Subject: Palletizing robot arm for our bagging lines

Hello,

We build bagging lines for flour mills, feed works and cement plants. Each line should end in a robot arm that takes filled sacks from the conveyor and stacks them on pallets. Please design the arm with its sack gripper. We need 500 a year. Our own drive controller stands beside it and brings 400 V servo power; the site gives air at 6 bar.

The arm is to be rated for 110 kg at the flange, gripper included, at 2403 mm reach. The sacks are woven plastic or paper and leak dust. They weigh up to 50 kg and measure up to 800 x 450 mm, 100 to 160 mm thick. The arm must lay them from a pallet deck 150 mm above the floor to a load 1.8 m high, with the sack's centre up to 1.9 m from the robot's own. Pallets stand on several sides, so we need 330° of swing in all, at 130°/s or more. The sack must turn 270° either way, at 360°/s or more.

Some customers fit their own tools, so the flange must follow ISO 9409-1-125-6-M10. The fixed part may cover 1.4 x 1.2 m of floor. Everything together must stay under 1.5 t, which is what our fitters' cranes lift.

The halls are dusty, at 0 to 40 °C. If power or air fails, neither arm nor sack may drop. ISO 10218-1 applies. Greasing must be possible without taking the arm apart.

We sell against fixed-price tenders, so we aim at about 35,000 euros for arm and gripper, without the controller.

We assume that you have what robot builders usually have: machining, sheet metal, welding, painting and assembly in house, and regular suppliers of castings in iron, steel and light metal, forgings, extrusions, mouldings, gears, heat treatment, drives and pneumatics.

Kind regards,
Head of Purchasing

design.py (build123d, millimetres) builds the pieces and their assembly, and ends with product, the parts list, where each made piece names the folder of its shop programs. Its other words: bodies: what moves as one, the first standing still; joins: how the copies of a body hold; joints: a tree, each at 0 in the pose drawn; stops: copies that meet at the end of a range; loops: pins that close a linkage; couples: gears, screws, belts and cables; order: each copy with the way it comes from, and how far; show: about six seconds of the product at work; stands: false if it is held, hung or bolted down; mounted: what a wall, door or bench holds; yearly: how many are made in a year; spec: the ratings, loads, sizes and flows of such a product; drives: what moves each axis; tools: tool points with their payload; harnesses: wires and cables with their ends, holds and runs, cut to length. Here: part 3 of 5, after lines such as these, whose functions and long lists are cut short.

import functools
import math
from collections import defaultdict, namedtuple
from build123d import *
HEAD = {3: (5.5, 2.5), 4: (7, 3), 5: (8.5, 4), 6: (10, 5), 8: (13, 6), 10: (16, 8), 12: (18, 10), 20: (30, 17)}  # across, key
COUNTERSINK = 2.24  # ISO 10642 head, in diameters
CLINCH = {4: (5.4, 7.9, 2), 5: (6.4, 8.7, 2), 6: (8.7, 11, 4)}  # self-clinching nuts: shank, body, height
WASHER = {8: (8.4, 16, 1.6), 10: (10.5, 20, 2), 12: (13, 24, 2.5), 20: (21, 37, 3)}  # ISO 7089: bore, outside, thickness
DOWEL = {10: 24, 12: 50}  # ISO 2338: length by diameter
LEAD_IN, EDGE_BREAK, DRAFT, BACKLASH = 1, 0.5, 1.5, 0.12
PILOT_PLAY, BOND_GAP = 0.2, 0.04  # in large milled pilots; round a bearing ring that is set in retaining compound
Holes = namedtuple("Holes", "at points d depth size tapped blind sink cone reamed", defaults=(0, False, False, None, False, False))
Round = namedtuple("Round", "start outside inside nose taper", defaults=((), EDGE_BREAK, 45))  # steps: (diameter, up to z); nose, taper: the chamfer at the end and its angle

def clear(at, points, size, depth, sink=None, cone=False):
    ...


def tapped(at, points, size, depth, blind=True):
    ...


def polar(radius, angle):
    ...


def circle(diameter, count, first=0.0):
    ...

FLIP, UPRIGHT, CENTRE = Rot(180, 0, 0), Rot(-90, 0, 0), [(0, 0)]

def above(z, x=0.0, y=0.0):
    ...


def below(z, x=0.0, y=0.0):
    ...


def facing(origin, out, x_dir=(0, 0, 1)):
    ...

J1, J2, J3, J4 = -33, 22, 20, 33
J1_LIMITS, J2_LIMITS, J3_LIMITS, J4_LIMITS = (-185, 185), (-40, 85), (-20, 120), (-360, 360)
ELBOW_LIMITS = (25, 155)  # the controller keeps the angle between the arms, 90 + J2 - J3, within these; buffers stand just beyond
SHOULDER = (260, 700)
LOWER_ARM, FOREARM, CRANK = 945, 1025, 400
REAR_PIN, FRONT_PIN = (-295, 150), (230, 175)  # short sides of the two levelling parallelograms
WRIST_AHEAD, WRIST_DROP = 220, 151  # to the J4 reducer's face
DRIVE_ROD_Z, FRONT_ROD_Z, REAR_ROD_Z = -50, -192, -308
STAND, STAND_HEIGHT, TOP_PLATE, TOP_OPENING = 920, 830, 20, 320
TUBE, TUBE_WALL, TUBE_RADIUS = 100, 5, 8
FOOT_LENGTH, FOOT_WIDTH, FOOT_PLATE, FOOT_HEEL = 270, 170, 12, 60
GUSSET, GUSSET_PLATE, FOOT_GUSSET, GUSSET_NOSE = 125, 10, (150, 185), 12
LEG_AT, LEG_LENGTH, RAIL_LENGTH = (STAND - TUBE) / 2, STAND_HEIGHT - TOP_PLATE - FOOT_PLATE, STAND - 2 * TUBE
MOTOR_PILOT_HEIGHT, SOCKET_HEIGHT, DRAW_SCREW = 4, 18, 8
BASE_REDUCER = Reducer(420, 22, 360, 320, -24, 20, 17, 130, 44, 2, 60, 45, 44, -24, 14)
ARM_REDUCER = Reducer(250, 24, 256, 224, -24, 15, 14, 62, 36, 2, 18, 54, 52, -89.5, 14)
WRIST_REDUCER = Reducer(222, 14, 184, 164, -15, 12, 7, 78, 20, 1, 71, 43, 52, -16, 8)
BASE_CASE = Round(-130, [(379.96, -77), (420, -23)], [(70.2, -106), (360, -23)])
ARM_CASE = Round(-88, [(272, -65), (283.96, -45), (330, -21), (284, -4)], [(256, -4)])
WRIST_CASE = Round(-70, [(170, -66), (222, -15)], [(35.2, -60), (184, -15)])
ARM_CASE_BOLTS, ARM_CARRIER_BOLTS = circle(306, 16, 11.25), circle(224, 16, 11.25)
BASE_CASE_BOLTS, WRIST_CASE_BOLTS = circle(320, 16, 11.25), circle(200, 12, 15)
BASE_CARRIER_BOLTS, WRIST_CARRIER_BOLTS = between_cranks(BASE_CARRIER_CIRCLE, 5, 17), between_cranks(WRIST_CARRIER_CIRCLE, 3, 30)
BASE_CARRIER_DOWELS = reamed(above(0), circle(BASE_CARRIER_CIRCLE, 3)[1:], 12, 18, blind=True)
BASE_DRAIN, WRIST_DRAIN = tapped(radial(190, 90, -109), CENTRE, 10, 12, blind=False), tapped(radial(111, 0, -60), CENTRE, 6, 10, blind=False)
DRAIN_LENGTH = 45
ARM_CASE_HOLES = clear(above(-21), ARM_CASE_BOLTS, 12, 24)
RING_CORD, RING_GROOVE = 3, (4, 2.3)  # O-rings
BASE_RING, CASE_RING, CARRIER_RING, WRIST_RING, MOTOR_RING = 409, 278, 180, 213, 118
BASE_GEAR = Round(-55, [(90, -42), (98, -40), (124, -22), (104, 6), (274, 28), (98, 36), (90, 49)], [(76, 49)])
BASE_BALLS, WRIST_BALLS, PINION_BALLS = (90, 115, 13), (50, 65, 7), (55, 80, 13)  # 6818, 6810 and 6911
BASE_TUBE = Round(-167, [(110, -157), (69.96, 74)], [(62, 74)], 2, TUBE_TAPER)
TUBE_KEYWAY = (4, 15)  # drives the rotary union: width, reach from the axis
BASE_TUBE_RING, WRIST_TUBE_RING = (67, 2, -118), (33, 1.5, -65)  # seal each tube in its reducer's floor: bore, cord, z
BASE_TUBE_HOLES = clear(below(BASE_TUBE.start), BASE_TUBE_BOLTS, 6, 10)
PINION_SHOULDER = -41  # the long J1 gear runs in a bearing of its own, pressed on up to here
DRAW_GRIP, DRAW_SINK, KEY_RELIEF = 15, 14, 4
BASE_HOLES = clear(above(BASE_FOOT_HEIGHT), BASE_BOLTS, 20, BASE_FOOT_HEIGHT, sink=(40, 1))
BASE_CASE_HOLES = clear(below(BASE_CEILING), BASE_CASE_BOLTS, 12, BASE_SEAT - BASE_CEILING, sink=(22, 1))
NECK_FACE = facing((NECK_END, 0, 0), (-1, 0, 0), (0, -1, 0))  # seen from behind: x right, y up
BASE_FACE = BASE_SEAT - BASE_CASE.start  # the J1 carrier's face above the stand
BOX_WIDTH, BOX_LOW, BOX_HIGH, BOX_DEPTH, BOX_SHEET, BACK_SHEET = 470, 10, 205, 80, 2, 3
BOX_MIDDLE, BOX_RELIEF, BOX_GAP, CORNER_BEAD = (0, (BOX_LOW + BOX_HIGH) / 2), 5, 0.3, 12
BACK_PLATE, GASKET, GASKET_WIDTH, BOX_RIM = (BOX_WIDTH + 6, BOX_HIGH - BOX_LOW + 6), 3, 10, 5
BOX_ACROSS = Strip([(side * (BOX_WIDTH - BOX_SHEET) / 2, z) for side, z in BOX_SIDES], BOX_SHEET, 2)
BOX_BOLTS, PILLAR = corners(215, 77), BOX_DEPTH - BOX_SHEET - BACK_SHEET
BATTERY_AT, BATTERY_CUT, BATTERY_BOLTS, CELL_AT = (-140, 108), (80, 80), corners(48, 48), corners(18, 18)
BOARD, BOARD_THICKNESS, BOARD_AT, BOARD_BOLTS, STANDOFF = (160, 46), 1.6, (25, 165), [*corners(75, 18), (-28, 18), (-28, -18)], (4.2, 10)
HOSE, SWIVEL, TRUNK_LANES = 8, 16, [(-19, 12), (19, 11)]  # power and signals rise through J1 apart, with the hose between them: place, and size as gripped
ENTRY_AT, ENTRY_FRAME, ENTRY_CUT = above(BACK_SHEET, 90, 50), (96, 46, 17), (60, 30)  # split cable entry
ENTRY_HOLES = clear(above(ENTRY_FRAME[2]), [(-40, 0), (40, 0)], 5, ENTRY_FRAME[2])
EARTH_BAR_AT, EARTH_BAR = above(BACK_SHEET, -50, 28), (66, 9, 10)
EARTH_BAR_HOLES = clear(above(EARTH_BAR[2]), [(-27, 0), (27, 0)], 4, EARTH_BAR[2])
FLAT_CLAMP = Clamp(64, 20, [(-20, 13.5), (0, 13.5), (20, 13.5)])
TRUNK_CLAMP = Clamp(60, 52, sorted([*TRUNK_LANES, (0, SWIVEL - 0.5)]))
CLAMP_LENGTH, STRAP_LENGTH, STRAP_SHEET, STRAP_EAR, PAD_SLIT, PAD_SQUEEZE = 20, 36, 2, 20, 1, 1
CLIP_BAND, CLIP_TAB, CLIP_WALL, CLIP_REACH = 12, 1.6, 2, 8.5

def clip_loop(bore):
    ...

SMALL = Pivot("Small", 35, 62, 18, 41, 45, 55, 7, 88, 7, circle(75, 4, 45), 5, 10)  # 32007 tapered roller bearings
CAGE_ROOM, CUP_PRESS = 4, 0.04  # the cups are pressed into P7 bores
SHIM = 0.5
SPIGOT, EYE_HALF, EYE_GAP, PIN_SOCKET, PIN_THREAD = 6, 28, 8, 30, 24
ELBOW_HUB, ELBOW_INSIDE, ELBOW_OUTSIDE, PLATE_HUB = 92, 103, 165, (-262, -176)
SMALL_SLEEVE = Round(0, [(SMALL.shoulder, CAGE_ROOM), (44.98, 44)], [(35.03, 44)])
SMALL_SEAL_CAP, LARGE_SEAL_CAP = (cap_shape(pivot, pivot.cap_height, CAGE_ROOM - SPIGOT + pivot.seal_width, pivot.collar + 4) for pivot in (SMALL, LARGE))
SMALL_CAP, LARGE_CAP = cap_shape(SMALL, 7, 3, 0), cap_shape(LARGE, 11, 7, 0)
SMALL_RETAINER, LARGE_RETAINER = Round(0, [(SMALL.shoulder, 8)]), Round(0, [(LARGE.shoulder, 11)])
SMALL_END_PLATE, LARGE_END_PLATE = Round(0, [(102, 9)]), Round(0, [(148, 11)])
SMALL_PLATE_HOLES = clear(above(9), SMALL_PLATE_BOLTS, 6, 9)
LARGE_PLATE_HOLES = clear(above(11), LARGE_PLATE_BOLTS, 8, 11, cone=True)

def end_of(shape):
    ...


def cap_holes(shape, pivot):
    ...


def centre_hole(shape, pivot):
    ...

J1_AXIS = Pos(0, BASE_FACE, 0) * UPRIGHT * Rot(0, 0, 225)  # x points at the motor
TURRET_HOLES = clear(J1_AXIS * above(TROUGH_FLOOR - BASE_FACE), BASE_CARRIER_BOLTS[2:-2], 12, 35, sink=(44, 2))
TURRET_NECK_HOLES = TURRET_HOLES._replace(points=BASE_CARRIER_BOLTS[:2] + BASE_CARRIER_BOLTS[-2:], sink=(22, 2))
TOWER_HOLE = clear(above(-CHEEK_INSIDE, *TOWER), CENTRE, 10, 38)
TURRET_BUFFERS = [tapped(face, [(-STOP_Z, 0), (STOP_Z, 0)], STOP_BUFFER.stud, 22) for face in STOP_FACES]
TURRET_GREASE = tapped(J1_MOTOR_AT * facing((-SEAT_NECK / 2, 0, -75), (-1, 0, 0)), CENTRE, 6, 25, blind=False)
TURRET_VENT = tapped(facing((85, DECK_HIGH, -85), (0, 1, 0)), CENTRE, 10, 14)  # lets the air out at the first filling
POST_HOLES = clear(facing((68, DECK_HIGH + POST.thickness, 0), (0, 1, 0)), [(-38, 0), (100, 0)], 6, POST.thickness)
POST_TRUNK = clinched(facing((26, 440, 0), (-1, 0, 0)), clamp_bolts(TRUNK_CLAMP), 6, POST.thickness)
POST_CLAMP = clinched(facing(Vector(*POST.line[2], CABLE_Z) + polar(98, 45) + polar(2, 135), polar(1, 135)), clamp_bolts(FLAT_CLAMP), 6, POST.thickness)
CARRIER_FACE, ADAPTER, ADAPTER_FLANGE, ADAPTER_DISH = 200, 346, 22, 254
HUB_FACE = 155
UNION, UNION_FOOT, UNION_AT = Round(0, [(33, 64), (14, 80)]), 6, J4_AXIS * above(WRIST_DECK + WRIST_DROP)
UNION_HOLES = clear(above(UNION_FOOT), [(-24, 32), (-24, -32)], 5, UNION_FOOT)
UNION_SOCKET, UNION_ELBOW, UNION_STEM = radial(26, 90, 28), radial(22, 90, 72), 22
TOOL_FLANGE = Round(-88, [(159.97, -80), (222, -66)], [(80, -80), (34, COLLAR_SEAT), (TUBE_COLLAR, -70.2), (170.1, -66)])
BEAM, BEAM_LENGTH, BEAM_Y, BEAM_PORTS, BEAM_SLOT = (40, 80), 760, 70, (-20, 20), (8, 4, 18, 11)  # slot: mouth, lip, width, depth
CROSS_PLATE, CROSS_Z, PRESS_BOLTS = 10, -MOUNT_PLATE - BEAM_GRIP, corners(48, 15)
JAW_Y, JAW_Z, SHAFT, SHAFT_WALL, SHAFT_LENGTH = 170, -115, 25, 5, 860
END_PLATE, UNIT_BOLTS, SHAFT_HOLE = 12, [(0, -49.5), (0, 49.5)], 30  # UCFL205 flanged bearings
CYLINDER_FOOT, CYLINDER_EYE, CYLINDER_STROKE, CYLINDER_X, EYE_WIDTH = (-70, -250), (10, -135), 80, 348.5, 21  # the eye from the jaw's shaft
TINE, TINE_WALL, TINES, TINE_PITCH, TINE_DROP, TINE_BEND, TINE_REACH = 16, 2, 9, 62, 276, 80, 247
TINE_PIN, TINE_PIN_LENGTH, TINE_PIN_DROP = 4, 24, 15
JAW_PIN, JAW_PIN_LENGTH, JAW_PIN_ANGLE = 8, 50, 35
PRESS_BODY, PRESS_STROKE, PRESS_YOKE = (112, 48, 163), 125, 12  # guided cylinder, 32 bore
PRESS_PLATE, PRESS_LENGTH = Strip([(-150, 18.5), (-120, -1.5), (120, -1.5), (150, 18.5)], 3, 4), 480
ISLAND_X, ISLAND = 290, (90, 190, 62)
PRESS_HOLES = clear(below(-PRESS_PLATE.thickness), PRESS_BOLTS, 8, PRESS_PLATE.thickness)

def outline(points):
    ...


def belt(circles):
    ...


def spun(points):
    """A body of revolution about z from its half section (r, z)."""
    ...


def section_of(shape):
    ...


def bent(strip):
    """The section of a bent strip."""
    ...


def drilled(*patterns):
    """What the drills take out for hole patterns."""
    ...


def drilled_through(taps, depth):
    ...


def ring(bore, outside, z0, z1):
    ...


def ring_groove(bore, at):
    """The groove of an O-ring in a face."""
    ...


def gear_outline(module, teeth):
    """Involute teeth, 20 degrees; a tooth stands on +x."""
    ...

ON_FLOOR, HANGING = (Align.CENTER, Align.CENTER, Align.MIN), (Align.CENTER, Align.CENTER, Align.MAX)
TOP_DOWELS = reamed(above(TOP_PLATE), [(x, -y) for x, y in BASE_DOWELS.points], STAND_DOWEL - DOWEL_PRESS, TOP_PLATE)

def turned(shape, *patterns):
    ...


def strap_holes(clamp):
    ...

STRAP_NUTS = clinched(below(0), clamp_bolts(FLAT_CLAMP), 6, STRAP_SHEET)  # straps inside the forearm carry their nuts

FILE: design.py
def make_press_plate():
    with BuildPart() as plate:
        extrude(Plane.YZ * bent(PRESS_PLATE), PRESS_LENGTH / 2, both=True)
        add(drilled(PRESS_HOLES), mode=Mode.SUBTRACT)
    return plate.part


# ---------------------------------------------------------------- Bought: fasteners, bearings, seals


def socket_screw(section, key, top, depth):
    with BuildPart() as screw:
        revolve(Plane.XZ * outline(section), Axis.Z)
        with BuildSketch(Plane.XY.offset(top)):
            RegularPolygon(key / 2, 6, major_radius=False)
        extrude(amount=-depth, mode=Mode.SUBTRACT)
    return screw.part


def shank(size, length):
    return [(0, -length), (size / 2 - 0.6, -length), (size / 2, 0.6 - length)]


def make_cap_screw(size, length):
    head, key = HEAD[size]
    return socket_screw([*shank(size, length), (size / 2, 0), (head / 2, 0), (head / 2, 0.9 * size), (head / 2 - 0.09 * size, size), (0, size)], key, size, 0.55 * size)


def make_flat_screw(size, length):
    head = COUNTERSINK * size / 2
    return socket_screw([*shank(size, length), (size / 2, size / 2 - head), (head, 0), (0, 0)], round(0.64 * size), 0, 0.44 * size)


def make_set_screw(size):
    return socket_screw([*shank(size, size), (size / 2, 0), (0, 0)], size / 2, 0, 0.4 * size)


def make_button_screw(size, length):
    rim, height = 0.875 * size, 0.55 * size
    return socket_screw([*shank(size, length), (size / 2, 0), (rim, 0), (rim, 0.3 * height, 1.5), (0.35 * size, height), (0, height)], round(0.64 * size), height, 0.6 * height)


def make_washer(bore, outside, thickness):
    return ring(bore, outside, 0, thickness)


def make_clinch_nut(size):
    neck, body, height = CLINCH[size]
    return spun([(size / 2, -0.9), (neck / 2, -0.9), (neck / 2, 0), (body / 2, 0), (body / 2, height), (size / 2, height)])


def make_standoff():
    return ring(3, STANDOFF[0], 0, STANDOFF[1])


def make_dowel(size):
    return turned(Round(0, [(size, DOWEL[size])]))


def make_shim(pivot):
    return ring(pivot.seal, pivot.outside - 0.2, 0, SHIM)


def make_spring_pin():
    return turned(Round(-JAW_PIN_LENGTH / 2, [(JAW_PIN, JAW_PIN_LENGTH / 2)], [(5, JAW_PIN_LENGTH / 2)]))


def make_tine_pin():
    return ring(2.4, TINE_PIN, -TINE_PIN_LENGTH / 2, TINE_PIN_LENGTH / 2)


def make_tine_plug():
    with BuildPart() as plug:
        Sphere(TINE / 2, arc_size1=0, align=ON_FLOOR)
        Cylinder(TINE / 2 - TINE_WALL, 12, align=HANGING)  # its ribs are drawn pressed flat
    return plug.part


def make_shaft_plug():
    return turned(Round(-12, [(SHAFT - 2 * SHAFT_WALL, 0), (SHAFT - 1, 3)]))  # its ribs are drawn pressed flat


def hexagon_fitting(shape, across, z0, z1):
    with BuildPart() as fitting:
        with BuildSketch(Plane.XY.offset(z0)):
            RegularPolygon(across / 2, 6, major_radius=False)
            if shape.inside:
                Circle(shape.inside[0][0] / 2 + 1, mode=Mode.SUBTRACT)
        extrude(amount=z1 - z0)
        revolve(section_of(shape), Axis.Z)
    return fitting.part


def make_grease_nipple():
    return hexagon_fitting(Round(-6, [(6, 4), (4.5, 7), (6.5, 11)]), 8, 0, 4)


def make_air_union():
    return hexagon_fitting(Round(-20, [(20, 0), (18, 16)], [(7, 16)]), 24, 0, 8)


def make_tool_socket():
    return hexagon_fitting(Round(-12, [(16, 0), (12, 16)]), 20, 0, 5)


def make_breather():
    return hexagon_fitting(Round(-10, [(16, 0), (18, 11)]), 20, 0, 5)


def make_lock_nut(size):
    return hexagon_fitting(Round(0, [(size + 3, 5)], [(size, 5)]), size + 4, 0, 5)


def make_stiff_nut():
    return hexagon_fitting(Round(0, [(14, 11.4)], [(10, 11.4)]), 16, 0, 8.4)


def make_box_pillar():
    with BuildPart() as pillar:
        add(hexagon_fitting(Round(-8, [(5, 0), (7, PILLAR)]), 10, 0, PILLAR))
        add(drilled(tapped(above(PILLAR), CENTRE, 5, 12)), mode=Mode.SUBTRACT)
    return pillar.part


def make_buffer(size):
    with BuildPart() as buffer:
        Cone(size.d / 2, size.d / 2 - 2, size.height, align=ON_FLOOR)
        fillet(buffer.edges().sort_by(Axis.Z)[-1], 4)
        Cylinder(size.stud / 2, size.stud_length, align=HANGING)
    return buffer.part


def raceway(pivot, z):
    return pivot.outside / 2 - 2 - 0.18 * z


def make_bearing_cone(pivot):
    """Inner ring and rollers of a tapered roller bearing, on its back face."""
    bore, width = pivot.bore / 2, pivot.width
    with BuildPart() as cone:
        revolve(Plane.XZ * outline([(bore, 0, 1), (bore + 7, 0), (bore + 7, 2), *((raceway(pivot, z) - 0.03, z) for z in (3, width - 3)), (bore + 4.5, width - 2), (bore + 4.5, width), (bore, width, 1)]), Axis.Z)
    return cone.part


def make_bearing_cup(pivot):
    with BuildPart() as cup:
        revolve(Plane.XZ * outline([(raceway(pivot, 3), 3), (pivot.outside / 2, 3), (pivot.outside / 2, pivot.width, 1), (raceway(pivot, pivot.width), pivot.width)]), Axis.Z)
    return cup.part


def make_inner_ring(bore, outside, width):
    """With the row of balls."""
    with BuildPart() as inner:
        revolve(section_of(Round(0, [((bore + outside) / 2 - 1, width)], [(bore, width)])), Axis.Z)
        with Locations(above(width / 2)):
            Torus((bore + outside) / 4, width / 4)
    return inner.part


def make_outer_ring(bore, outside, width):
    with BuildPart() as outer:
        revolve(section_of(Round(0, [(outside, width)], [((bore + outside) / 2 + 1, width)])), Axis.Z)
        with Locations(above(width / 2)):
            Torus((bore + outside) / 4, width / 4 + 0.03, mode=Mode.SUBTRACT)
    return outer.part


def make_lip_seal(shaft, outside, width):
    # The rubber rim is sold 0.2 to 0.3 over its bore; drawn as fitted
    r, rim = shaft / 2, outside / 2
    with BuildPart() as seal:
        revolve(Plane.XZ * outline([(rim, 0), (rim, width), (r + 0.6, width), (r, 2), (r + 0.8, 0.8), (r + 2, 0.8), (r + 2, width - 2), (rim - 1.6, width - 2), (rim - 1.6, 0)]), Axis.Z)
    return seal.part


def make_o_ring(bore, cord=RING_CORD):
    with BuildPart() as o_ring:
        Torus((bore + cord) / 2, cord / 2)
    return o_ring.part


# ---------------------------------------------------------------- Bought: servo motors; z = 0 is the flange, sockets face -y


def power_socket(motor):
    return facing((0, -motor.frame / 2 - SOCKET_HEIGHT, motor.length - 55), (0, -1, 0))


def encoder_socket(motor):
    return facing((0, -motor.frame / 2 - 6, motor.length + 12), (0, -1, 0))


def motor_holes(motor):
    return clear(above(motor.flange), circle(motor.bolts, 4, 45), motor.screw, motor.flange)


def motor_cap_screws(motor):
    """Four screws stand in the rear shield and hold the encoder's cap."""
    screw = make_cap_screw(5, round(0.68 * motor.cap))
    return [above(motor.length + round(0.68 * motor.cap) - 3, *place) * screw for place in circle(motor.frame - 36, 4)]


def make_motor_housing(motor):
    frame, neck = motor.frame, 2.2 * motor.flange
    with BuildPart() as housing:
        with BuildSketch(Plane.XY.offset(neck)) as stack:
            Rectangle(frame, frame)
            chamfer(stack.vertices(), 0.16 * frame)
            with Locations(*motor_holes(motor).points):
                Circle(motor.screw, mode=Mode.SUBTRACT)
            with PolarLocations(frame / 2, 3), GridLocations(1, frame / 8, 1, 5):  # ribs on the three sides without sockets
                Rectangle(4, frame / 24, mode=Mode.SUBTRACT)
        extrude(amount=motor.length - neck)
        with BuildSketch(Plane.XY.offset(motor.length - 32)):  # seam of the rear shield
            Rectangle(frame + 2, frame + 2)
            Rectangle(frame - 3, frame - 3, mode=Mode.SUBTRACT)
        extrude(amount=2, mode=Mode.SUBTRACT)
        with BuildSketch() as flange:
            Rectangle(frame, frame)
            chamfer(flange.vertices(), 0.07 * frame)
        extrude(amount=motor.flange)
        Cylinder(frame / 2 - 8, neck, align=ON_FLOOR)
        Cylinder(motor.pilot / 2 - 0.02, MOTOR_PILOT_HEIGHT, align=HANGING)
        with Locations(above(motor.flange)):
            Cylinder(frame / 2 - 13, motor.length - motor.flange - 12, align=ON_FLOOR, mode=Mode.SUBTRACT)
        Cylinder(motor.shaft / 2 + 0.02, 3 * motor.length, mode=Mode.SUBTRACT)
        with Locations(power_socket(motor)):
            Cylinder(17, SOCKET_HEIGHT, align=HANGING)
        add(motor_cap_screws(motor))
        add([*drilled(motor_holes(motor)), ring_groove(MOTOR_RING, FLIP)], mode=Mode.SUBTRACT)
    return housing.part


def make_motor_stator(motor):
    return turned(Round(motor.flange, [(motor.frame - 26, 0.68 * motor.length)], [(0.55 * motor.frame, 0.68 * motor.length)]))


def make_motor_brake(motor):
    return turned(Round(0.74 * motor.length, [(0.75 * motor.frame, motor.length - 12)], [(motor.shaft + 1, motor.length - 12)]))


def make_motor_encoder(motor):
    return turned(Round(motor.length, [(66, motor.length + 20)], [(12, motor.length + 14), (0, motor.length + 20)]))


def make_motor_rotor(motor):
    """With its key, and a tapped hole in the shaft's end."""
    steps = [(motor.shaft - 0.02, 2 * motor.flange), (0.55 * motor.frame - 2, 0.62 * motor.length), (motor.shaft - 0.02, motor.length - 1), (10, motor.length + 12)]
    with BuildPart() as rotor:
        revolve(section_of(Round(-motor.shaft_length, steps)), Axis.Z)
        with BuildSketch(Plane.YZ):
            with Locations((0, motor.grip / 2 + 2 - motor.shaft_length)):
                SlotOverall(motor.grip - 3, motor.key - 0.04, rotation=90)
        extrude(amount=motor.shaft / 2 + motor.key_depth - 0.3)
        add(drilled(tapped(below(-motor.shaft_length), CENTRE, DRAW_SCREW, 20)), mode=Mode.SUBTRACT)
    return rotor.part


def make_motor_cap(motor):
    rim, crown, low, high = motor.frame / 2 - 4, 0.26 * motor.frame, 0.68 * motor.cap, motor.cap
    with BuildPart() as cap:
        revolve(Plane.XZ * Pos(0, motor.length) * outline([(rim, 0), (rim - 3, low - 4, 6), (crown + 3, low, 2), (crown, high, 4), (0, high), (0, high - 3), (crown - 3, high - 3), (crown + 1, low - 2), (rim - 6, low - 8), (rim - 4, 0)]), Axis.Z)
        with Locations(above(motor.length + low - 2)), PolarLocations((crown + rim) / 2 - 5, 4, 45):  # ridges
            Box(rim - crown - 12, 8, 8, align=ON_FLOOR)
        with Locations(encoder_socket(motor)):
            Cylinder(10, 14, align=HANGING)
        add(motor_cap_screws(motor), mode=Mode.SUBTRACT)
    return cap.part


# ---------------------------------------------------------------- Bought: cycloidal reducers; their pins and lobes stay undrawn


def orbit(reducer):
    return reducer.module * (reducer.sun + reducer.planet) / 2


def disc_room(reducer):
    """From the lower to the upper main bearing."""
    return reducer.top - reducer.wide - 2 * reducer.disc - 5, reducer.top - reducer.wide


def carrier_taps(reducer, bolts, size):
    return tapped(above(0), bolts, size, reducer.flange - 1, blind=False)


BASE_CARRIER_TAPS, ARM_CARRIER_TAPS, WRIST_CARRIER_TAPS = carrier_taps(BASE_REDUCER, BASE_CARRIER_BOLTS, 12), carrier_taps(ARM_REDUCER, ARM_CARRIER_BOLTS, 12), carrier_taps(WRIST_REDUCER, WRIST_CARRIER_BOLTS, 8)
BASE_CASE_TAPS = tapped(below(BASE_CASE.start), BASE_CASE_BOLTS, 12, 21, blind=False)
WRIST_CASE_TAPS = tapped(below(WRIST_CASE.outside[0][1]), WRIST_CASE_BOLTS, 8, 18, blind=False)

def make_reducer_carrier(reducer, holes, o_ring, gear=None, balls=None):
    """Two flanges on three posts; a hollow reducer's also seats the centre gear's bearing."""
    low, high = disc_room(reducer)
    with BuildPart() as carrier:
        Cylinder(reducer.outside / 2 - 0.02, reducer.flange, align=HANGING)
        Cylinder(reducer.race / 2, -high, align=HANGING)
        with Locations(above(low)):
            Cylinder(reducer.race / 2, reducer.wide, align=HANGING)
            with PolarLocations(orbit(reducer), 3, 60):
                Cylinder(0.7 * reducer.crank, high - low, align=ON_FLOOR)
        Cylinder(reducer.hole / 2, 300, mode=Mode.SUBTRACT)
        if gear:
            add(ring(balls[1] - 6, reducer.hole + 3, gear.start - 4, gear.start + 1).fuse(ring(balls[1], reducer.hole + 3, gear.start + 1, high + 1)))
            add(ring(balls[0], balls[1] + BOND_GAP, gear.start, high), mode=Mode.SUBTRACT)
            with Locations(above(reducer.gear_top + 0.8)), PolarLocations(orbit(reducer), 3):
                Cylinder(reducer.module * (reducer.planet + 4) / 2, reducer.gear_face + 1.6, align=HANGING, mode=Mode.SUBTRACT)
        with Locations(above(-7)), PolarLocations(orbit(reducer), 3):
            Cylinder(reducer.crank / 2, 200, align=HANGING, mode=Mode.SUBTRACT)
        add([*drilled(*holes), ring_groove(o_ring, above(0))], mode=Mode.SUBTRACT)
    return carrier.part


def make_reducer_crank(reducer):
    """A crankshaft with its planet gear."""
    with BuildPart() as crank:
        extrude(Pos(0, 0, reducer.gear_top) * gear_outline(reducer.module, reducer.planet), -reducer.gear_face)
        with Locations(above(-7.2)):
            Cylinder(reducer.crank / 2 - 0.03, -7.2 - min(disc_room(reducer)[0] - reducer.wide, reducer.gear_top - 1), align=HANGING)
    return crank.part


def make_reducer_disc(reducer):
    with BuildPart() as disc:
        with BuildSketch():
            Circle(reducer.bore / 2 - 1)
            Circle(reducer.hole / 2 + 2, mode=Mode.SUBTRACT)
            with PolarLocations(orbit(reducer), 3):
                Circle(reducer.crank / 2, mode=Mode.SUBTRACT)
            with PolarLocations(orbit(reducer), 3, 60):
                Circle(0.7 * reducer.crank, mode=Mode.SUBTRACT)
        extrude(amount=reducer.disc)
    return disc.part


def make_main_bearing(reducer):
    return turned(Round(0, [(reducer.bore - 0.06, reducer.wide)], [(reducer.race, reducer.wide)]))


def drained_case(shape, taps, drain):
    with BuildPart() as case:
        add(turned(shape, taps, drain))
        add(drilled(drilled_through(drain, DRAIN_LENGTH)), mode=Mode.SUBTRACT)
    return case.part


def make_base_reducer_case():
    return drained_case(BASE_CASE, BASE_CASE_TAPS, BASE_DRAIN)


def make_arm_reducer_case():
    with BuildPart() as case:
        revolve(section_of(ARM_CASE), Axis.Z)
        add([*drilled(ARM_CASE_HOLES), ring(CASE_RING + 1.4, 290, -57, -53)], mode=Mode.SUBTRACT)
    return case.part


def make_wrist_reducer_case():
    return drained_case(WRIST_CASE, WRIST_CASE_TAPS, WRIST_DRAIN)


# ---------------------------------------------------------------- Bought: panel parts and pneumatics

SOCKET_TOP, SOCKET_BACK, HOOD_TOP, HOLDER_FLANGE, CELL = 28, -16, 92, (112, 8), (34.2, 61.5)  # IEC LR20 cells, at their largest
LATCH_PINS = Holes(facing((26, 0, SOCKET_TOP + 10), (1, 0, 0)), [(0, -11), (0, 11)], 5, 52)  # on the hood; the socket's latches hook over them
# The cells stand on springs. Two bridges in the plastic cap and one in the floor put them in series
CELL_TOP, CELL_SPRING, BRIDGE, BATTERY_CAP = 10, 6, (48, 12, 0.5), 6
CELL_FLOOR, CONTACT_FOOT = CELL_TOP - CELL[1] - CELL_SPRING, (12, 1.5)
FLOOR_BRIDGE = above(CELL_FLOOR - CONTACT_FOOT[1] - BRIDGE[2], CELL_AT[1][0]) * Rot(0, 0, 90)
HOLDER_HOLES, BATTERY_CAP_HOLES = (clear(above(height), BATTERY_BOLTS, 4, height) for height in (HOLDER_FLANGE[1], BATTERY_CAP))


def socket_holes(connector):
    return clear(above(4), connector.bolts, 4, 4)


def make_panel_socket(connector):
    with BuildPart() as socket:
        with BuildSketch():
            RectangleRounded(*connector.flange, 4)
        extrude(amount=4)
        with BuildSketch():
            RectangleRounded(*connector.hood, 5)
        extrude(amount=SOCKET_TOP)
        with BuildSketch():
            RectangleRounded(connector.cut[0] - 1, connector.cut[1] - 1, 3)
        extrude(amount=SOCKET_BACK)
        with Locations((-23, 0, 12), (23, 0, 12)):  # latches
            Box(3, 36, 32, align=ON_FLOOR)
        add(drilled(socket_holes(connector), LATCH_PINS), mode=Mode.SUBTRACT)
    return socket.part


def make_plug_hood(connector):
    with BuildPart() as hood:
        with BuildSketch(Plane.XY.offset(SOCKET_TOP)):
            RectangleRounded(*connector.hood, 5)
        extrude(amount=44)
        fillet(hood.edges().group_by(Axis.Z)[-1], 4)
        with BuildSketch(Plane.XY.offset(HOOD_TOP)):
            RegularPolygon(17, 6)
        extrude(amount=-24)
        add(drilled(LATCH_PINS))
    return hood.part


def make_battery_bridge():
    with BuildPart() as bridge:
        with BuildSketch():
            SlotOverall(*BRIDGE[:2])
        extrude(amount=BRIDGE[2])
    return bridge.part


def make_battery_contact():
    """A conical spring, 11 long when it is free; its last coil is pressed into the floor."""
    r, foot = CONTACT_FOOT[0] / 2, CONTACT_FOOT[1]
    return spun([(r - 0.8, -foot), (r, -foot), (r, 0), (3.5, CELL_SPRING + 0.3), (2.7, CELL_SPRING + 0.3), (r - 0.8, 0)])


def make_battery_holder():
    bridge = FLOOR_BRIDGE * make_battery_bridge()
    with BuildPart() as holder:
        with BuildSketch():
            RectangleRounded(HOLDER_FLANGE[0], HOLDER_FLANGE[0], 8)
        extrude(amount=HOLDER_FLANGE[1])
        with BuildSketch():
            RectangleRounded(BATTERY_CUT[0] - 2, BATTERY_CUT[1] - 2, 8)
        extrude(amount=CELL_FLOOR - 3.5)
        with Locations(above(CELL_FLOOR)), Locations(*CELL_AT):
            Cylinder(CELL[0] / 2 + 0.3, CELL_TOP - CELL_FLOOR, align=ON_FLOOR, mode=Mode.SUBTRACT)
            Cylinder(CONTACT_FOOT[0] / 2, CONTACT_FOOT[1], align=HANGING, mode=Mode.SUBTRACT)
        add([bridge, *drilled(HOLDER_HOLES)], mode=Mode.SUBTRACT)
    return holder.part


def make_battery_cap():
    with BuildPart() as cap:
        with BuildSketch():
            RectangleRounded(HOLDER_FLANGE[0], HOLDER_FLANGE[0], 8)
        extrude(amount=BATTERY_CAP)
        chamfer(cap.edges().group_by(Axis.Z)[-1], LEAD_IN)
        with BuildSketch():
            RectangleRounded(*BATTERY_CUT, 16)
        extrude(amount=CELL_TOP + BRIDGE[2] - HOLDER_FLANGE[1], mode=Mode.SUBTRACT)
        add(drilled(BATTERY_CAP_HOLES), mode=Mode.SUBTRACT)
    return cap.part


def make_corner_seal():
    with BuildPart() as bead:
        extrude(outline([(0, 0), (-CORNER_BEAD, 0), (0, -CORNER_BEAD)]), BOX_DEPTH - BOX_SHEET - BOX_RIM)
        fillet(bead.edges().group_by(Axis.Z)[-1].sort_by(SortBy.LENGTH)[:2], BOX_ACROSS.radius)
    return bead.part


def make_cable_entry():
    with BuildPart() as frame:
        with BuildSketch():
            RectangleRounded(*ENTRY_FRAME[:2], 5)
            for x, diameter in (*TRUNK_LANES, (0, HOSE)):
                with Locations((x, 0)):
                    Circle(diameter / 2, mode=Mode.SUBTRACT)
        extrude(amount=ENTRY_FRAME[2])
        add(drilled(ENTRY_HOLES), mode=Mode.SUBTRACT)
    return frame.part


def make_clip(bore):
    loop = clip_loop(bore).position
    with BuildPart() as piece:
        with BuildSketch(Plane.XZ):
            with Locations((-CLIP_BAND / 2, 0)):
                Rectangle(loop.X + CLIP_BAND / 2, CLIP_TAB, align=Align.MIN)
            with Locations((loop.X, loop.Z)):
                Circle(loop.Z)
                Circle(bore / 2, mode=Mode.SUBTRACT)
        extrude(amount=CLIP_BAND / 2, both=True)
        add(drilled(clear(above(CLIP_TAB), CENTRE, 5, CLIP_TAB)), mode=Mode.SUBTRACT)
    return piece.part


def edge_guard(diameter):
    """A rounded lip on a bore's edge, over which the lines slide as J1 turns"""
    bore = diameter / 2
    return spun([(bore - 2, -20), (bore, -20), (bore, 0), (bore + 7, 0), (bore + 7, 8, 2), (bore - 2, 8, 6)])


def make_edge_bush():
    return edge_guard(BASE_TUBE.inside[0][0])


def make_edge_trim():
    return edge_guard(TOP_OPENING)


SWIVEL_BODY = Round(-16, [(SWIVEL, 14), (12, 17)], [(HOSE + 0.06, -10), (12.06, -2), (0, 17)])
SWIVEL_STEM = Round(-38, [(12, -35), (SWIVEL, -16.05), (HOSE, -9.95), (12, -2.05)])


def make_swivel_body():
    return turned(SWIVEL_BODY)


def make_swivel_stem():
    return turned(SWIVEL_STEM)


def make_earth_bar():
    with BuildPart() as bar:
        Box(*EARTH_BAR, align=ON_FLOOR)
        add(drilled(EARTH_BAR_HOLES), mode=Mode.SUBTRACT)
    return bar.part


UNION_ROTOR = Round(-UNION_STEM, [(26.6, -1), (18, 8), (24, 56)])


def make_rotary_union_body():
    with BuildPart() as body:
        revolve(section_of(UNION), Axis.Z)
        extrude(belt([(0, 0, UNION.outside[0][0] / 2 + 0.5), *((x, y, 7) for x, y in UNION_HOLES.points)]), UNION_FOOT)
        with Locations(UNION_SOCKET, UNION_ELBOW):
            Cylinder(6.5, 20, align=HANGING)
        add(spun([(0, 0), (9.03, 0), (9.03, 7.95), (12.03, 7.95), (12.03, 56.05), (0, 56.05)]), mode=Mode.SUBTRACT)
        add(drilled(UNION_HOLES), mode=Mode.SUBTRACT)
    return body.part


def make_rotary_union_rotor():
    width, reach = TUBE_KEYWAY
    with BuildPart() as rotor:
        revolve(section_of(UNION_ROTOR), Axis.Z)
        with Locations(above(3 - UNION_STEM)):
            Box(reach - 0.2, width - 0.1, 16, align=(Align.MIN, Align.CENTER, Align.MIN))
    return rotor.part


def make_cell():
    return turned(Round(0, [(CELL[0], CELL[1] - 1.5), (9, CELL[1])]))


UNIT_HOLES = Holes(above(13), UNIT_BOLTS, 16, 13, 12)  # UCFL205: 16 mm holes, 99 apart


def make_bearing_flange():
    with BuildPart() as flange:
        extrude(belt([(*UNIT_BOLTS[0], 15.5), (0, 0, 34), (*UNIT_BOLTS[1], 15.5), (0, 0, 34)]), UNIT_HOLES.depth)
        Cylinder(32, 27, align=ON_FLOOR)
        add([ring(1, 34.06, 0, 27).fuse(ring(1, 44.06, 9.95, 22.05), Solid.make_cylinder(2, 27)), *drilled(UNIT_HOLES)], mode=Mode.SUBTRACT)
    return flange.part


INSERT_TAP = tapped(facing((17, 0, 32), (1, 0, 0)), CENTRE, 6, 6, blind=False)


def make_bearing_insert():
    return turned(Round(2, [(34, 10), (44, 22), (34, 37)], [(SHAFT + 0.02, 37)]), INSERT_TAP)


CYLINDER_LINE = Vector(JAW_Y, JAW_Z) + Vector(*CYLINDER_EYE) - Vector(*CYLINDER_FOOT)
# Compact cylinder to ISO 21287, with a swivel flange and a rod eye
BARREL, BARREL_ENDS, BARREL_COVER, CYLINDER_BORE, CYLINDER_ROD, EYE_BORE = 96, (36, 90 + CYLINDER_STROKE), 17, 80, 20, 16.02
CYLINDER_PORTS, PORT_HEIGHT, PISTON = (BARREL_ENDS[0] + 9, BARREL_ENDS[1] - 9), 64, (BARREL_ENDS[0] + BARREL_COVER, BARREL_ENDS[1] - BARREL_COVER - CYLINDER_STROKE)
REED, REED_AT = (28, 6, 6), below(6 - BARREL / 2, PISTON[1] - 4)
ALONG_X = Rot(0, 90, 0)


def make_swing_barrel():
    rear, front = BARREL_ENDS
    with BuildPart() as body:
        for start, end, side in ((rear - 10, rear, BARREL - 3), (rear, front, BARREL)):
            with BuildSketch(Plane.YZ.offset(start)):
                RectangleRounded(side, side, 10)
            extrude(amount=end - start)
        add(ALONG_X * spun([(0, PISTON[0]), *((CYLINDER_BORE / 2, x) for x in (PISTON[0], front - BARREL_COVER)), *((CYLINDER_ROD / 2 + 0.03, x) for x in (front - BARREL_COVER, front)), (0, front)]), mode=Mode.SUBTRACT)
        extrude(belt([(0, 0, 21), (rear - 10, 0, 24)]), EYE_WIDTH / 2, both=True)
        Cylinder(EYE_BORE / 2, EYE_WIDTH, mode=Mode.SUBTRACT)
        with Locations(REED_AT):
            Box(*REED, align=ON_FLOOR, mode=Mode.SUBTRACT)
        with Locations(*[facing((x, PORT_HEIGHT, 0), (0, 1, 0)) for x in CYLINDER_PORTS]):
            Cylinder(6, PORT_HEIGHT - BARREL / 2, align=HANGING)
    return body.part


def make_swing_rod():
    with BuildPart() as ram:
        add(ALONG_X * turned(Round(PISTON[0], [(CYLINDER_BORE - 0.06, PISTON[1]), (CYLINDER_ROD, CYLINDER_LINE.length - 22)])))
        extrude(belt([(CYLINDER_LINE.length - 52, 0, 12), (CYLINDER_LINE.length, 0, 21)]), EYE_WIDTH / 2, both=True)
        with Locations((CYLINDER_LINE.length, 0)):
            Cylinder(EYE_BORE / 2, 2 * EYE_WIDTH, mode=Mode.SUBTRACT)
    return ram.part


def make_reed_switch():
    """In its slot of the barrel."""
    with BuildPart() as switch:
        with Locations(REED_AT):
            Box(*REED, align=ON_FLOOR)
    return switch.part


PRESS_BODY_TAPS = tapped(above(0), PRESS_BOLTS, 8, 20, blind=False)
PRESS_YOKE_TAPS = tapped(below(-PRESS_BODY[2] - 2 - PRESS_YOKE), PRESS_BOLTS, 8, PRESS_YOKE, blind=False)
PRESS_GUIDES, PRESS_PORTS = [(-32, 0), (32, 0)], (-22, -147)


def make_press_body():
    with BuildPart() as body:
        Box(*PRESS_BODY, align=HANGING)
        with Locations(above(-6)):
            Cylinder(16, PRESS_STROKE + 16, align=HANGING, mode=Mode.SUBTRACT)
            with Locations((0, 0), *PRESS_GUIDES):
                Cylinder(8.03, PRESS_BODY[2], align=HANGING, mode=Mode.SUBTRACT)
        with Locations(*[facing((PRESS_BODY[0] / 2, 0, z), (1, 0, 0)) for z in PRESS_PORTS]):
            Cylinder(6, 10, align=ON_FLOOR)
        add(drilled(PRESS_BODY_TAPS), mode=Mode.SUBTRACT)
    return body.part


def make_press_yoke():
    with BuildPart() as yoke:
        with Locations(above(-PRESS_BODY[2] - 2)):
            Box(*PRESS_BODY[:2], PRESS_YOKE, align=HANGING)
        with Locations(above(-6)):
            Cylinder(15.97, 16, align=HANGING)
        with Locations(above(-8)), Locations((0, 0), *PRESS_GUIDES):
            Cylinder(8, PRESS_BODY[2], align=HANGING)
        add(drilled(PRESS_YOKE_TAPS), mode=Mode.SUBTRACT)
    return yoke.part


ISLAND_HOLES = clear(above(10), [(-30, -BEAM_Y), (-30, BEAM_Y)], 6, 10)
MANIFOLD, REGULATOR_AT = (70, 92, 56), facing((18, 185, 30), (0, 1, 0))


def make_valve_island():
    with BuildPart() as island:
        Box(*ISLAND[:2], ISLAND_HOLES.depth, align=ON_FLOOR)
        Box(*MANIFOLD, align=HANGING)
        with GridLocations(1, 28, 1, 3):
            Box(ISLAND[0] - 6, 25, ISLAND[2], align=ON_FLOOR)
        add(REGULATOR_AT * turned(Round(-140, [(44, -70), (56, -15), (30, 0)])))
        add(drilled(ISLAND_HOLES), mode=Mode.SUBTRACT)
    return island.part


def make_gauge():
    return turned(Round(0, [(58, 20), (63, 28)], [(0, 26), (56, 28)]))


def make_slot_nut():
    mouth, lip, width, depth = BEAM_SLOT
    half = [(width / 2 - 0.5, -lip), (width / 2 - 0.5, -lip - 2.8), (mouth / 2 + 0.6, 0.5 - depth)]
    with BuildPart() as nut:
        extrude(Plane.YZ * outline(half + [(-y, z) for y, z in half[::-1]]), 11, both=True)
        Cylinder(3, 30, mode=Mode.SUBTRACT)
    return nut.part


# ---------------------------------------------------------------- Where the links stand

ON_STAND = Pos(0, 0, STAND_HEIGHT)
FLOOR = Rot(0, 0, 90 - J1)
BASE = ON_STAND * FLOOR
BOX = BASE * NECK_FACE
TURRET = ON_STAND * Location(Plane.YZ)
AT_SHOULDER = TURRET * Pos(*SHOULDER)
AT_ELBOW = AT_SHOULDER * Pos(polar(LOWER_ARM, 90 - J2))
WRIST = AT_ELBOW * Pos(polar(FOREARM, -J3))
AS_ARM, AS_FOREARM = Rot(0, 0, 90 - J2), Rot(0, 0, -J3)
ON_ARM, ON_CRANK, ON_FOREARM = AT_SHOULDER * AS_ARM, AT_SHOULDER * Rot(0, 0, 180 - J3), AT_ELBOW * AS_FOREARM
AT_CRANK_PIN = AT_SHOULDER * Pos(polar(CRANK, 180 - J3))
ON_DRIVE_ROD = AT_CRANK_PIN * above(DRIVE_ROD_Z) * AS_ARM
ON_REAR_ROD = AT_SHOULDER * above(REAR_ROD_Z, *REAR_PIN) * AS_ARM
ON_FRONT_ROD = AT_ELBOW * above(FRONT_ROD_Z, *FRONT_PIN) * AS_FOREARM
TOOL = WRIST * Pos(WRIST_AHEAD, -WRIST_DROP) * UPRIGHT * Rot(0, 0, J4)
GRIPPER = TOOL * above(TOOL_FLANGE.start)
J2_DRIVE, J3_DRIVE = AT_SHOULDER * above(CARRIER_FACE), AT_SHOULDER * Rot(0, 180, 0) * above(CARRIER_FACE)
# A pivot's frame lies in the middle of its eye; the pin comes in from -z.
CRANK_PIVOT, TAIL_PIVOT = ON_DRIVE_ROD, ON_DRIVE_ROD * Pos(LOWER_ARM, 0)
TOWER_PIVOT, REAR_PIVOT = ON_REAR_ROD * FLIP, ON_REAR_ROD * below(0, LOWER_ARM)
FRONT_PIVOT, HORN_PIVOT = ON_FRONT_ROD, ON_FRONT_ROD * below(0, FOREARM)
ELBOW_PIVOT, PLATE_PIVOT, WRIST_PIVOT = ON_FOREARM * FLIP, AT_ELBOW * below(sum(PLATE_HUB) / 2), ON_FOREARM * Pos(FOREARM, 0)
JAW_SIDES = {"left": GRIPPER * Location(Plane.YZ), "right": GRIPPER * Rot(0, 0, 180) * Location(Plane.YZ)}

# ---------------------------------------------------------------- Assembly: every copy's place, body and step

# Socket screws are class 10.9 or better and go in with medium threadlocker; grease plugs take thread sealant.
# Anaerobic flange sealant round each screw and dowel closes the carriers' faces inside their O-rings.
PLACES, BODIES, ORDER, JOINS, JOINTS, COUPLES, DRIVEN_BY = defaultdict(list), defaultdict(list), [], [], [], [], {}
UP, DOWN, FORWARD_TILT = Location(), FLIP, TURRET * FLIP


def spot(frame, x=0.0, y=0.0, z=0.0):
    return [round(c, 3) for c in (frame * Pos(x, y, z)).position]


def way(frame, x=0.0, y=0.0, z=1.0):
    return [round(c, 6) for c in ((frame * Pos(x, y, z)).position - frame.position)]


def put(steps, toward, travel, *parts):
    """One step: the parts (name, body, place) come in along -z of the frame "toward"."""
    names = []
    for name, body, place in parts:
        PLACES[name].append(place)
        names.append(f"{name}-{len(PLACES[name])}")
        BODIES[body].append(names[-1])
    steps.append({"put": names, "from": way(toward), "travel": travel} if steps else {"put": names})
    return names


def fit(steps, name, body, place, travel=60, toward=None, joined=()):
    """One copy, which comes in along its own -z unless told otherwise."""
    copy, = put(steps, place if toward is None else toward, travel, (name, body, place))
    JOINS.extend([copy, other, how] for other, how in joined)
    return copy


def bring(steps, name, group, toward=UP, travel=300, path=None):
    steps += [{"group": name, "steps": group}, {"put": ["@" + name], **({"path": path} if path else {"from": way(toward), "travel": travel})}]


def reroute(steps, *moves):
    """These steps take several straight moves, from their places outward."""
    for step in steps:
        del step["from"], step["travel"]
        step["path"] = list(moves)


def mouths(frame, holes):
    return [frame * holes.at * Pos(x, y, -holes.sink[1] if holes.sink else 0) for x, y in holes.points]


def screw_down(steps, body, frame, holes, length, lift=0.0, head="Cap"):
    name = f"{'Flat' if holes.cone else head} screw M{holes.size}x{length}"
    return put(steps, frame * holes.at, length + 2, *((name, body, mouth * above(lift)) for mouth in mouths(frame, holes)))


def screw_in(steps, name, body, frame, holes, sunk=0.0):
    return put(steps, frame * holes.at, 20, *((name, body, mouth * above(-sunk)) for mouth in mouths(frame, holes)))


def o_ring(steps, bore, body, face):
    fit(steps, f"O-ring {bore}x{RING_CORD}", body, face * above(RING_CORD / 2 - RING_GROOVE[1]), 100)


def stretched_ring(steps, bore, cord, body, place, toward):
    """On the first piece of these steps."""
    fit(steps, f"O-ring {bore}x{cord}", body, place, 200, toward, [(steps[0]["put"][0], "press")])  # its own stretch holds it in the groove


def sealed_tube(name, seal, body, frame):
    """The first steps of a group: a cable tube takes its O-ring."""
    group, (bore, cord, z) = [], seal
    fit(group, name, body, frame)
    stretched_ring(group, bore, cord, body, frame * above(z), UP)
    return group


def on_washers(steps, body, frame, holes, length):
    screw_in(steps, f"Washer M{holes.size}", body, frame, holes)
    screw_down(steps, body, frame, holes, length, WASHER[holes.size][2])


def dowel_in(steps, body, frame, holes, host):
    JOINS.extend([pin, host, "press"] for pin in screw_in(steps, f"Dowel {round(holes.d)}", body, frame, holes, holes.depth))


def with_nuts(name, body, frame, *patterns):
    """The first steps of a group: a sheet piece takes its self-clinching nuts."""
    group = []
    sheet = fit(group, name, body, frame)
    for holes in patterns:
        nuts = put(group, frame * holes.at * FLIP, 10, *((f"Clinch nut M{holes.size}", body, mouth * below(-holes.depth)) for mouth in mouths(frame, holes)))
        JOINS.extend([nut, sheet, "press"] for nut in nuts)
    return group


def padded(steps, kind, clamp, body, at, toward):
    """A slit rubber pad, which is bent open and slipped over the lines; gives the pad and the frame of its holes."""
    return fit(steps, f"{kind} pad", body, at * Pos(0, CLAMP_LENGTH / 2) * Rot(90, 0, 0), clamp.height + 4, toward), at * above(clamp.height / 2)


def cable_clamp(name, kind, body, at, length, onward=()):
    """A steel strap, with a dab of glue, goes over the pad and squeezes it; under another link, strap and screws come in by the moves "onward"."""
    clamp = {"Flat": FLAT_CLAMP, "Trunk": TRUNK_CLAMP}[kind]
    CLAMPS[name] = padded(ORDER, kind, clamp, body, at, at)
    if clamp is TRUNK_CLAMP:  # the air swivel's body turns with the turret; its stem stands still with the base's hose
        swivel, _ = put(ORDER, UP, 50, ("Swivel body", body, ON_SWIVEL), ("Swivel stem", "stand", ON_SWIVEL))
        JOINS.append([swivel, CLAMPS[name][0], "press"])
    fit(ORDER, f"{kind} strap", body, at, clamp.height + 4, joined=[(CLAMPS[name][0], "glue")])
    screw_down(ORDER, body, at, strap_holes(clamp), length)
    if onward:
        reroute(ORDER[-3:], *(way(at, *move) for move in onward))


def lead_clips(name, at, bores):
    for k, (lane, bore) in enumerate(bores.items()):
        place = at * above(k * CLIP_TAB) * Rot(0, 0, 180 * k)
        CLAMPS[f"{name} {lane}"] = fit(ORDER, f"P-clip {bore:.0f}", "turret", place, 20), place * clip_loop(bore)
    fit(ORDER, "Cap screw M5x12", "turret", at * above(2 * CLIP_TAB), 14)


def inner_clamp(name, seat, holes):
    """The bare pad goes in through a slot of the forearm and over the lines; its strap follows, and is screwed from outside."""
    at = ON_FOREARM * seat
    CLAMPS[name] = padded(ORDER, "Flat", FLAT_CLAMP, "forearm", at, at)
    group = with_nuts("Inner strap", "forearm", at, STRAP_NUTS)
    JOINS.append([group[0]["put"][0], CLAMPS[name][0], "glue"])
    bring(ORDER, f"{name} strap", group)
    reroute(ORDER[-3::2], way(at, z=FLAT_CLAMP.height + 3), way(ON_FOREARM, z=160))
    screw_down(ORDER, "forearm", ON_FOREARM, holes, 45)


def hinge(name, on, moves, frame, limits=None, pose=0, toward=None, **more):
    reach = {"range": [limit - pose for limit in limits]} if limits else {}
    JOINTS.append({"name": name, "type": "hinge", "on": on, "moves": moves, "at": spot(frame), "axis": way(frame if toward is None else toward), **reach, **more})


def reducer_unit(steps, axis, kind, reducer, frame, carrier_body, case_place, case_body, ratio, toward):
    """A reducer; its crankshafts turn "ratio" times about the frame's z for a turn of the axis. Gives the carrier and the first crankshaft."""
    low, high = disc_room(reducer)
    cranks = [frame * Rot(0, 0, 120 * k) * Pos(orbit(reducer), 0) * Rot(0, 0, 180 + (180 + 120 * k * reducer.sun % 360) / reducer.planet) for k in range(3)]
    case, carrier, *rest = put(steps, toward, 160, (f"{kind} reducer case", case_body, case_place), (f"{kind} reducer carrier", carrier_body, frame),
                               *((f"{kind} reducer crank", f"{axis} planet {k}", place) for k, place in enumerate(cranks, 1)),
                               *((f"{kind} reducer disc", carrier_body, frame * above(z)) for z in (low + 2, high - 2 - reducer.disc)),
                               *((f"{kind} main bearing", carrier_body, frame * above(z)) for z in (low - reducer.wide, high)))
    for k, place in enumerate(cranks, 1):
        hinge(f"{axis} planet {k}", carrier_body, f"{axis} planet {k}", place * above(high))
        COUPLES.append({"follows": f"{axis} planet {k}", "drive": axis, "ratio": ratio, "between": [rest[k - 1], carrier if axis == "J1" else case], "unit": True})
    return carrier, rest[0]


def motor_unit(steps, axis, kind, pinion, body, frame, turned_by, follows, mate, mate_teeth, screw):
    """A servo motor: its input gear is keyed on aside, then it is bolted to its seat."""
    motor, group, rotor_body, shaft = pinion.motor, [], f"{axis} rotor", frame * Rot(0, 0, turned_by)
    rotor, housing, stator, *_ = put(group, frame, 0, (f"{kind} motor rotor", rotor_body, shaft), *((f"{kind} motor {part}", body, frame) for part in ("housing", "stator", "brake", "encoder", "cap")))
    o_ring(group, MOTOR_RING, body, frame * FLIP)
    geared = []
    gear = fit(geared, f"{axis} input gear", rotor_body, shaft * above(-motor.shaft_length))
    if pinion.journal:
        seat = frame * above(PINION_SHOULDER - motor.shaft_length)
        inner, _ = put(geared, frame, 100, ("Pinion bearing inner", rotor_body, seat), ("Pinion bearing outer", body, seat))
        JOINS.append([inner, gear, "press"])
    bring(group, f"{axis} pinion", geared, frame * FLIP, 60)
    fit(group, f"Cap screw M{DRAW_SCREW}x{pinion.screw}", rotor_body, shaft * below(DRAW_GRIP - pinion.screw - motor.shaft_length), 120)
    bring(steps, f"{axis} motor", group, frame, 200)
    screw_down(steps, body, frame, motor_holes(motor), screw)
    hinge(rotor_body, body, rotor_body, frame)
    COUPLES.append({"follows": rotor_body, "drive": follows, "ratio": -mate_teeth / pinion.teeth, "between": [gear, mate]})
    DRIVEN_BY[axis] = [stator, rotor]
    return housing, frame, motor


def ball_bearing(steps, kind, axis, body, place, toward, seat):
    inner, outer = put(steps, toward, 80, (f"{kind} bearing inner", f"{axis} centre gear", place), (f"{kind} bearing outer", body, place))
    JOINS.append([outer, seat, "glue"])  # retaining compound; the shoulders of the two bearings locate the gear


def centre_gear(steps, axis, body, frame, reducer, crank, toward):
    name = f"{axis} centre gear"
    gear = fit(steps, name, name, frame, 100, toward)
    hinge(name, body, name, frame)
    COUPLES.append({"follows": name, "drive": f"{axis} planet 1", "ratio": -reducer.planet / reducer.sun, "between": [gear, crank]})


def fill_eye(steps, frame, pivot, half, spacer, body, pin_body, sealed_sides):
    """Two tapered roller bearings, their spacer and shims go into an eye of the first piece, which takes a seal cap on one side or both."""
    size, seal_cap, link = pivot.name, {"Small": SMALL_SEAL_CAP, "Large": LARGE_SEAL_CAP}[pivot.name], steps[0]["put"][0]
    for k, side in enumerate((frame * FLIP, frame)):
        seat, face = side * above(half - SPIGOT - pivot.width), side * above(half)
        if k:
            fit(steps, spacer, pin_body, frame * above(SPIGOT + pivot.width - half), 2 * half)
        _, cup = put(steps, side, 50, (f"{size} bearing cone", pin_body, seat), (f"{size} bearing cup", body, seat))
        JOINS.append([cup, link, "press"])
        if k < sealed_sides:
            fit(steps, f"{size} shim", body, face * above(-SPIGOT), 20)
            group = []
            cap = fit(group, f"{size} seal cap", body, face)
            fit(group, f"{size} seal", body, face * above(CAGE_ROOM - SPIGOT), 20, face * FLIP, [(cap, "press")])
            bring(steps, f"sealed {cap.lower()}", group, face, 30)
            screw_down(steps, body, face, cap_holes(seal_cap, pivot), 4 * pivot.screw - 4)


def retain(steps, frame, pivot, z, body, cap_body=None):
    """The retainer clamps the stack on a pin; a closed cap then covers it and preloads the bearings."""
    retainer, cap = {"Small": (SMALL_RETAINER, SMALL_CAP), "Large": (LARGE_RETAINER, LARGE_CAP)}[pivot.name]
    fit(steps, f"{pivot.name} retainer", body, frame * above(z), 40)
    screw_down(steps, body, frame * above(z), centre_hole(retainer, pivot), round(2.5 * pivot.end_screw))
    if cap_body:
        fit(steps, f"{pivot.name} shim", cap_body, frame * above(z), 20)
        fit(steps, f"{pivot.name} cap", cap_body, frame * above(z + SPIGOT), 30)
        screw_down(steps, cap_body, frame * above(z + SPIGOT), cap_holes(cap, pivot), 4 * pivot.screw - 4)


def end_plate(steps, face, pivot, body):
    plate, holes, length = {"Small": (SMALL_END_PLATE, SMALL_PLATE_HOLES, 20), "Large": (LARGE_END_PLATE, LARGE_PLATE_HOLES, 25)}[pivot.name]
    fit(steps, f"{pivot.name} end plate", body, face, 20)
    screw_down(steps, body, face, holes, length)
    screw_down(steps, body, face, centre_hole(plate, pivot), round(2.5 * pivot.end_screw))


def pin_fork(steps, pin, frame, half, face, body):
    fit(steps, pin, body, frame, 2 * half + 120, frame * FLIP)
    end_plate(steps, face, SMALL, body)
    fit(steps, "Small sleeve", body, frame * above(half - SPIGOT), 90)
    retain(steps, frame, SMALL, half - SPIGOT + end_of(SMALL_SLEEVE), body)


hinge("J1", "stand", "turret", TURRET * J1_AXIS, J1_LIMITS, J1)
hinge("J2", "turret", "lower arm", AT_SHOULDER * below(HUB_FACE), J2_LIMITS, J2)
# As on every parallel-link arm, J3's limits depend on J2, by ELBOW_LIMITS: -20 needs J2 at 45 or less, 120 needs 55 or more.
# The joint states the whole range and one J2, 45, at which the controller ends it at 110
hinge("J3", "turret", "crank", AT_SHOULDER * below(-HUB_FACE), J3_LIMITS, J3, after={"J2": ELBOW_LIMITS[1] - 90 + J3_LIMITS[0] - J2})
for joint, on, moves, centre in (("elbow", "lower arm", "forearm", ELBOW_PIVOT), ("crank pin", "crank", "drive rod", CRANK_PIVOT), ("plate hub", "lower arm", "elbow plate", PLATE_PIVOT),
                                 ("tower pin", "turret", "rear rod", TOWER_PIVOT), ("wrist pivot", "forearm", "wrist", WRIST_PIVOT), ("front pin", "elbow plate", "front rod", FRONT_PIVOT)):
    hinge(joint, on, moves, centre, toward=FORWARD_TILT)
hinge("J4", "wrist", "tool", TOOL * above(-30), J4_LIMITS, J4)
LOOPS = [{"between": pair, "at": spot(centre), "axis": way(FORWARD_TILT)}
         for pair, centre in ((["drive rod", "forearm"], TAIL_PIVOT), (["rear rod", "elbow plate"], REAR_PIVOT), (["front rod", "wrist"], HORN_PIVOT))]
CLAMPS, MOTORS, EARTH_SCREWS = {}, {}, []


def build_stand():
    """MIG fillet welds all round, upside down on the top plate."""
    top, legs, under = fit(ORDER, "Stand top", "stand", BASE * above(-TOP_PLATE)), [], STAND_HEIGHT - TOP_PLATE
    sides = [FLOOR * Rot(0, 0, 90 * k) for k in range(4)]
    for side in sides:
        legs.append(fit(ORDER, "Stand leg", "stand", side * Pos(LEG_AT, -LEG_AT, FOOT_PLATE), toward=DOWN, joined=[(top, "weld")]))
    for k, side in enumerate(sides):
        pair, outward = [legs[k], legs[(k + 1) % 4]], side * ALONG_X
        rails = [fit(ORDER, "Stand rail", "stand", side * Pos(LEG_AT, -RAIL_LENGTH / 2, z) * UPRIGHT, 120, outward, [(other, "weld") for other in others])
                 for z, others in ((under - TUBE / 2, [*pair, top]), (FOOT_PLATE + 10 + TUBE / 2, pair))]
        for leg, end in zip(pair, (-1, 1)):
            place = side * facing((LEG_AT + 30 + end * GUSSET_PLATE / 2, end * RAIL_LENGTH / 2, under - TUBE), (-end, 0, 0), (0, 0, -1))
            fit(ORDER, "Top gusset", "stand", place, 60, outward, [(leg, "weld"), (rails[0], "weld")])
    for leg, (x, y) in zip(legs, ((1, -1), (1, 1), (-1, 1), (-1, -1))):
        place = FLOOR * Pos(x * LEG_AT, y * LEG_AT) * Rot(0, 0, 90 - 90 * x)
        foot = fit(ORDER, "Stand foot", "stand", place, 200, place * ALONG_X, [(leg, "weld")])
        for offset in (-35, 35):
            fit(ORDER, "Foot gusset", "stand", place * Pos(TUBE / 2, offset + GUSSET_PLATE / 2, FOOT_PLATE) * Rot(90, 0, 0), 200, place * ALONG_X, [(leg, "weld"), (foot, "weld")])

def build_base():
    group, axis = [], TURRET * J1_AXIS
    fit(group, "Base", "stand", BASE)
    carrier, crank = reducer_unit(group, "J1", "Base", BASE_REDUCER, axis, "turret", BASE * above(BASE_FACE), "stand", -BASE_REDUCER.pins, UP)
    screw_down(group, "stand", BASE, BASE_CASE_HOLES, 45)
    tube = sealed_tube("Base tube", BASE_TUBE_RING, "stand", BASE * above(BASE_FACE))
    fit(tube, "Edge bush", "stand", BASE * below(BASE_FACE + BASE_TUBE.start), joined=[("Base tube-1", "press")])
    bring(group, "base tube", tube, DOWN, 380)
    screw_down(group, "stand", BASE * above(BASE_FACE), BASE_TUBE_HOLES, 20)
    screw_in(group, "Grease plug M10", "stand", BASE * above(BASE_FACE), BASE_DRAIN, 0.5)
    dowel_in(group, "turret", axis, BASE_CARRIER_DOWELS, carrier)
    dowel_in(ORDER, "stand", BASE * above(-TOP_PLATE), TOP_DOWELS, "Stand top-1")
    fit(ORDER, "Edge trim", "stand", BASE, joined=[("Stand top-1", "glue")])
    bring(ORDER, "base", group)
    on_washers(ORDER, "stand", BASE, BASE_HOLES, 50)
    ball_bearing(ORDER, "Base", "J1", "turret", axis * above(BASE_GEAR.start), UP, carrier)
    centre_gear(ORDER, "J1", "turret", axis, BASE_REDUCER, crank, UP)
    o_ring(ORDER, BASE_RING, "turret", axis)


def build_turret():
    group, axis = [], TURRET * J1_AXIS
    turret = fit(group, "Turret", "turret", TURRET)
    fit(group, "Base tube seal", "turret", axis * above(end_of(BASE_GEAR) + 2 + LEAD_IN), 90, DOWN, [(turret, "press")])
    ball_bearing(group, "Base", "J1", "turret", axis * above(end_of(BASE_GEAR) - BASE_BALLS[2]), DOWN, turret)
    bring(ORDER, "turret", group)
    for holes in (TURRET_HOLES, TURRET_NECK_HOLES):
        screw_down(ORDER, "turret", TURRET, holes, 50)
    for holes in TURRET_BUFFERS:
        screw_in(ORDER, "Stop buffer", "turret", TURRET, holes)
    screw_in(ORDER, "Grease nipple", "turret", TURRET, TURRET_GREASE)
    screw_in(ORDER, "Grease plug M10", "turret", TURRET, TURRET_VENT, 1)
    bring(ORDER, "cable post", with_nuts("Cable post", "turret", TURRET, POST_TRUNK, POST_CLAMP), UP, 60)
    screw_down(ORDER, "turret", TURRET, POST_HOLES, 16)
    fit(ORDER, "Level pin", "turret", TOWER_PIVOT)
    screw_down(ORDER, "turret", TURRET, TOWER_HOLE, 55)
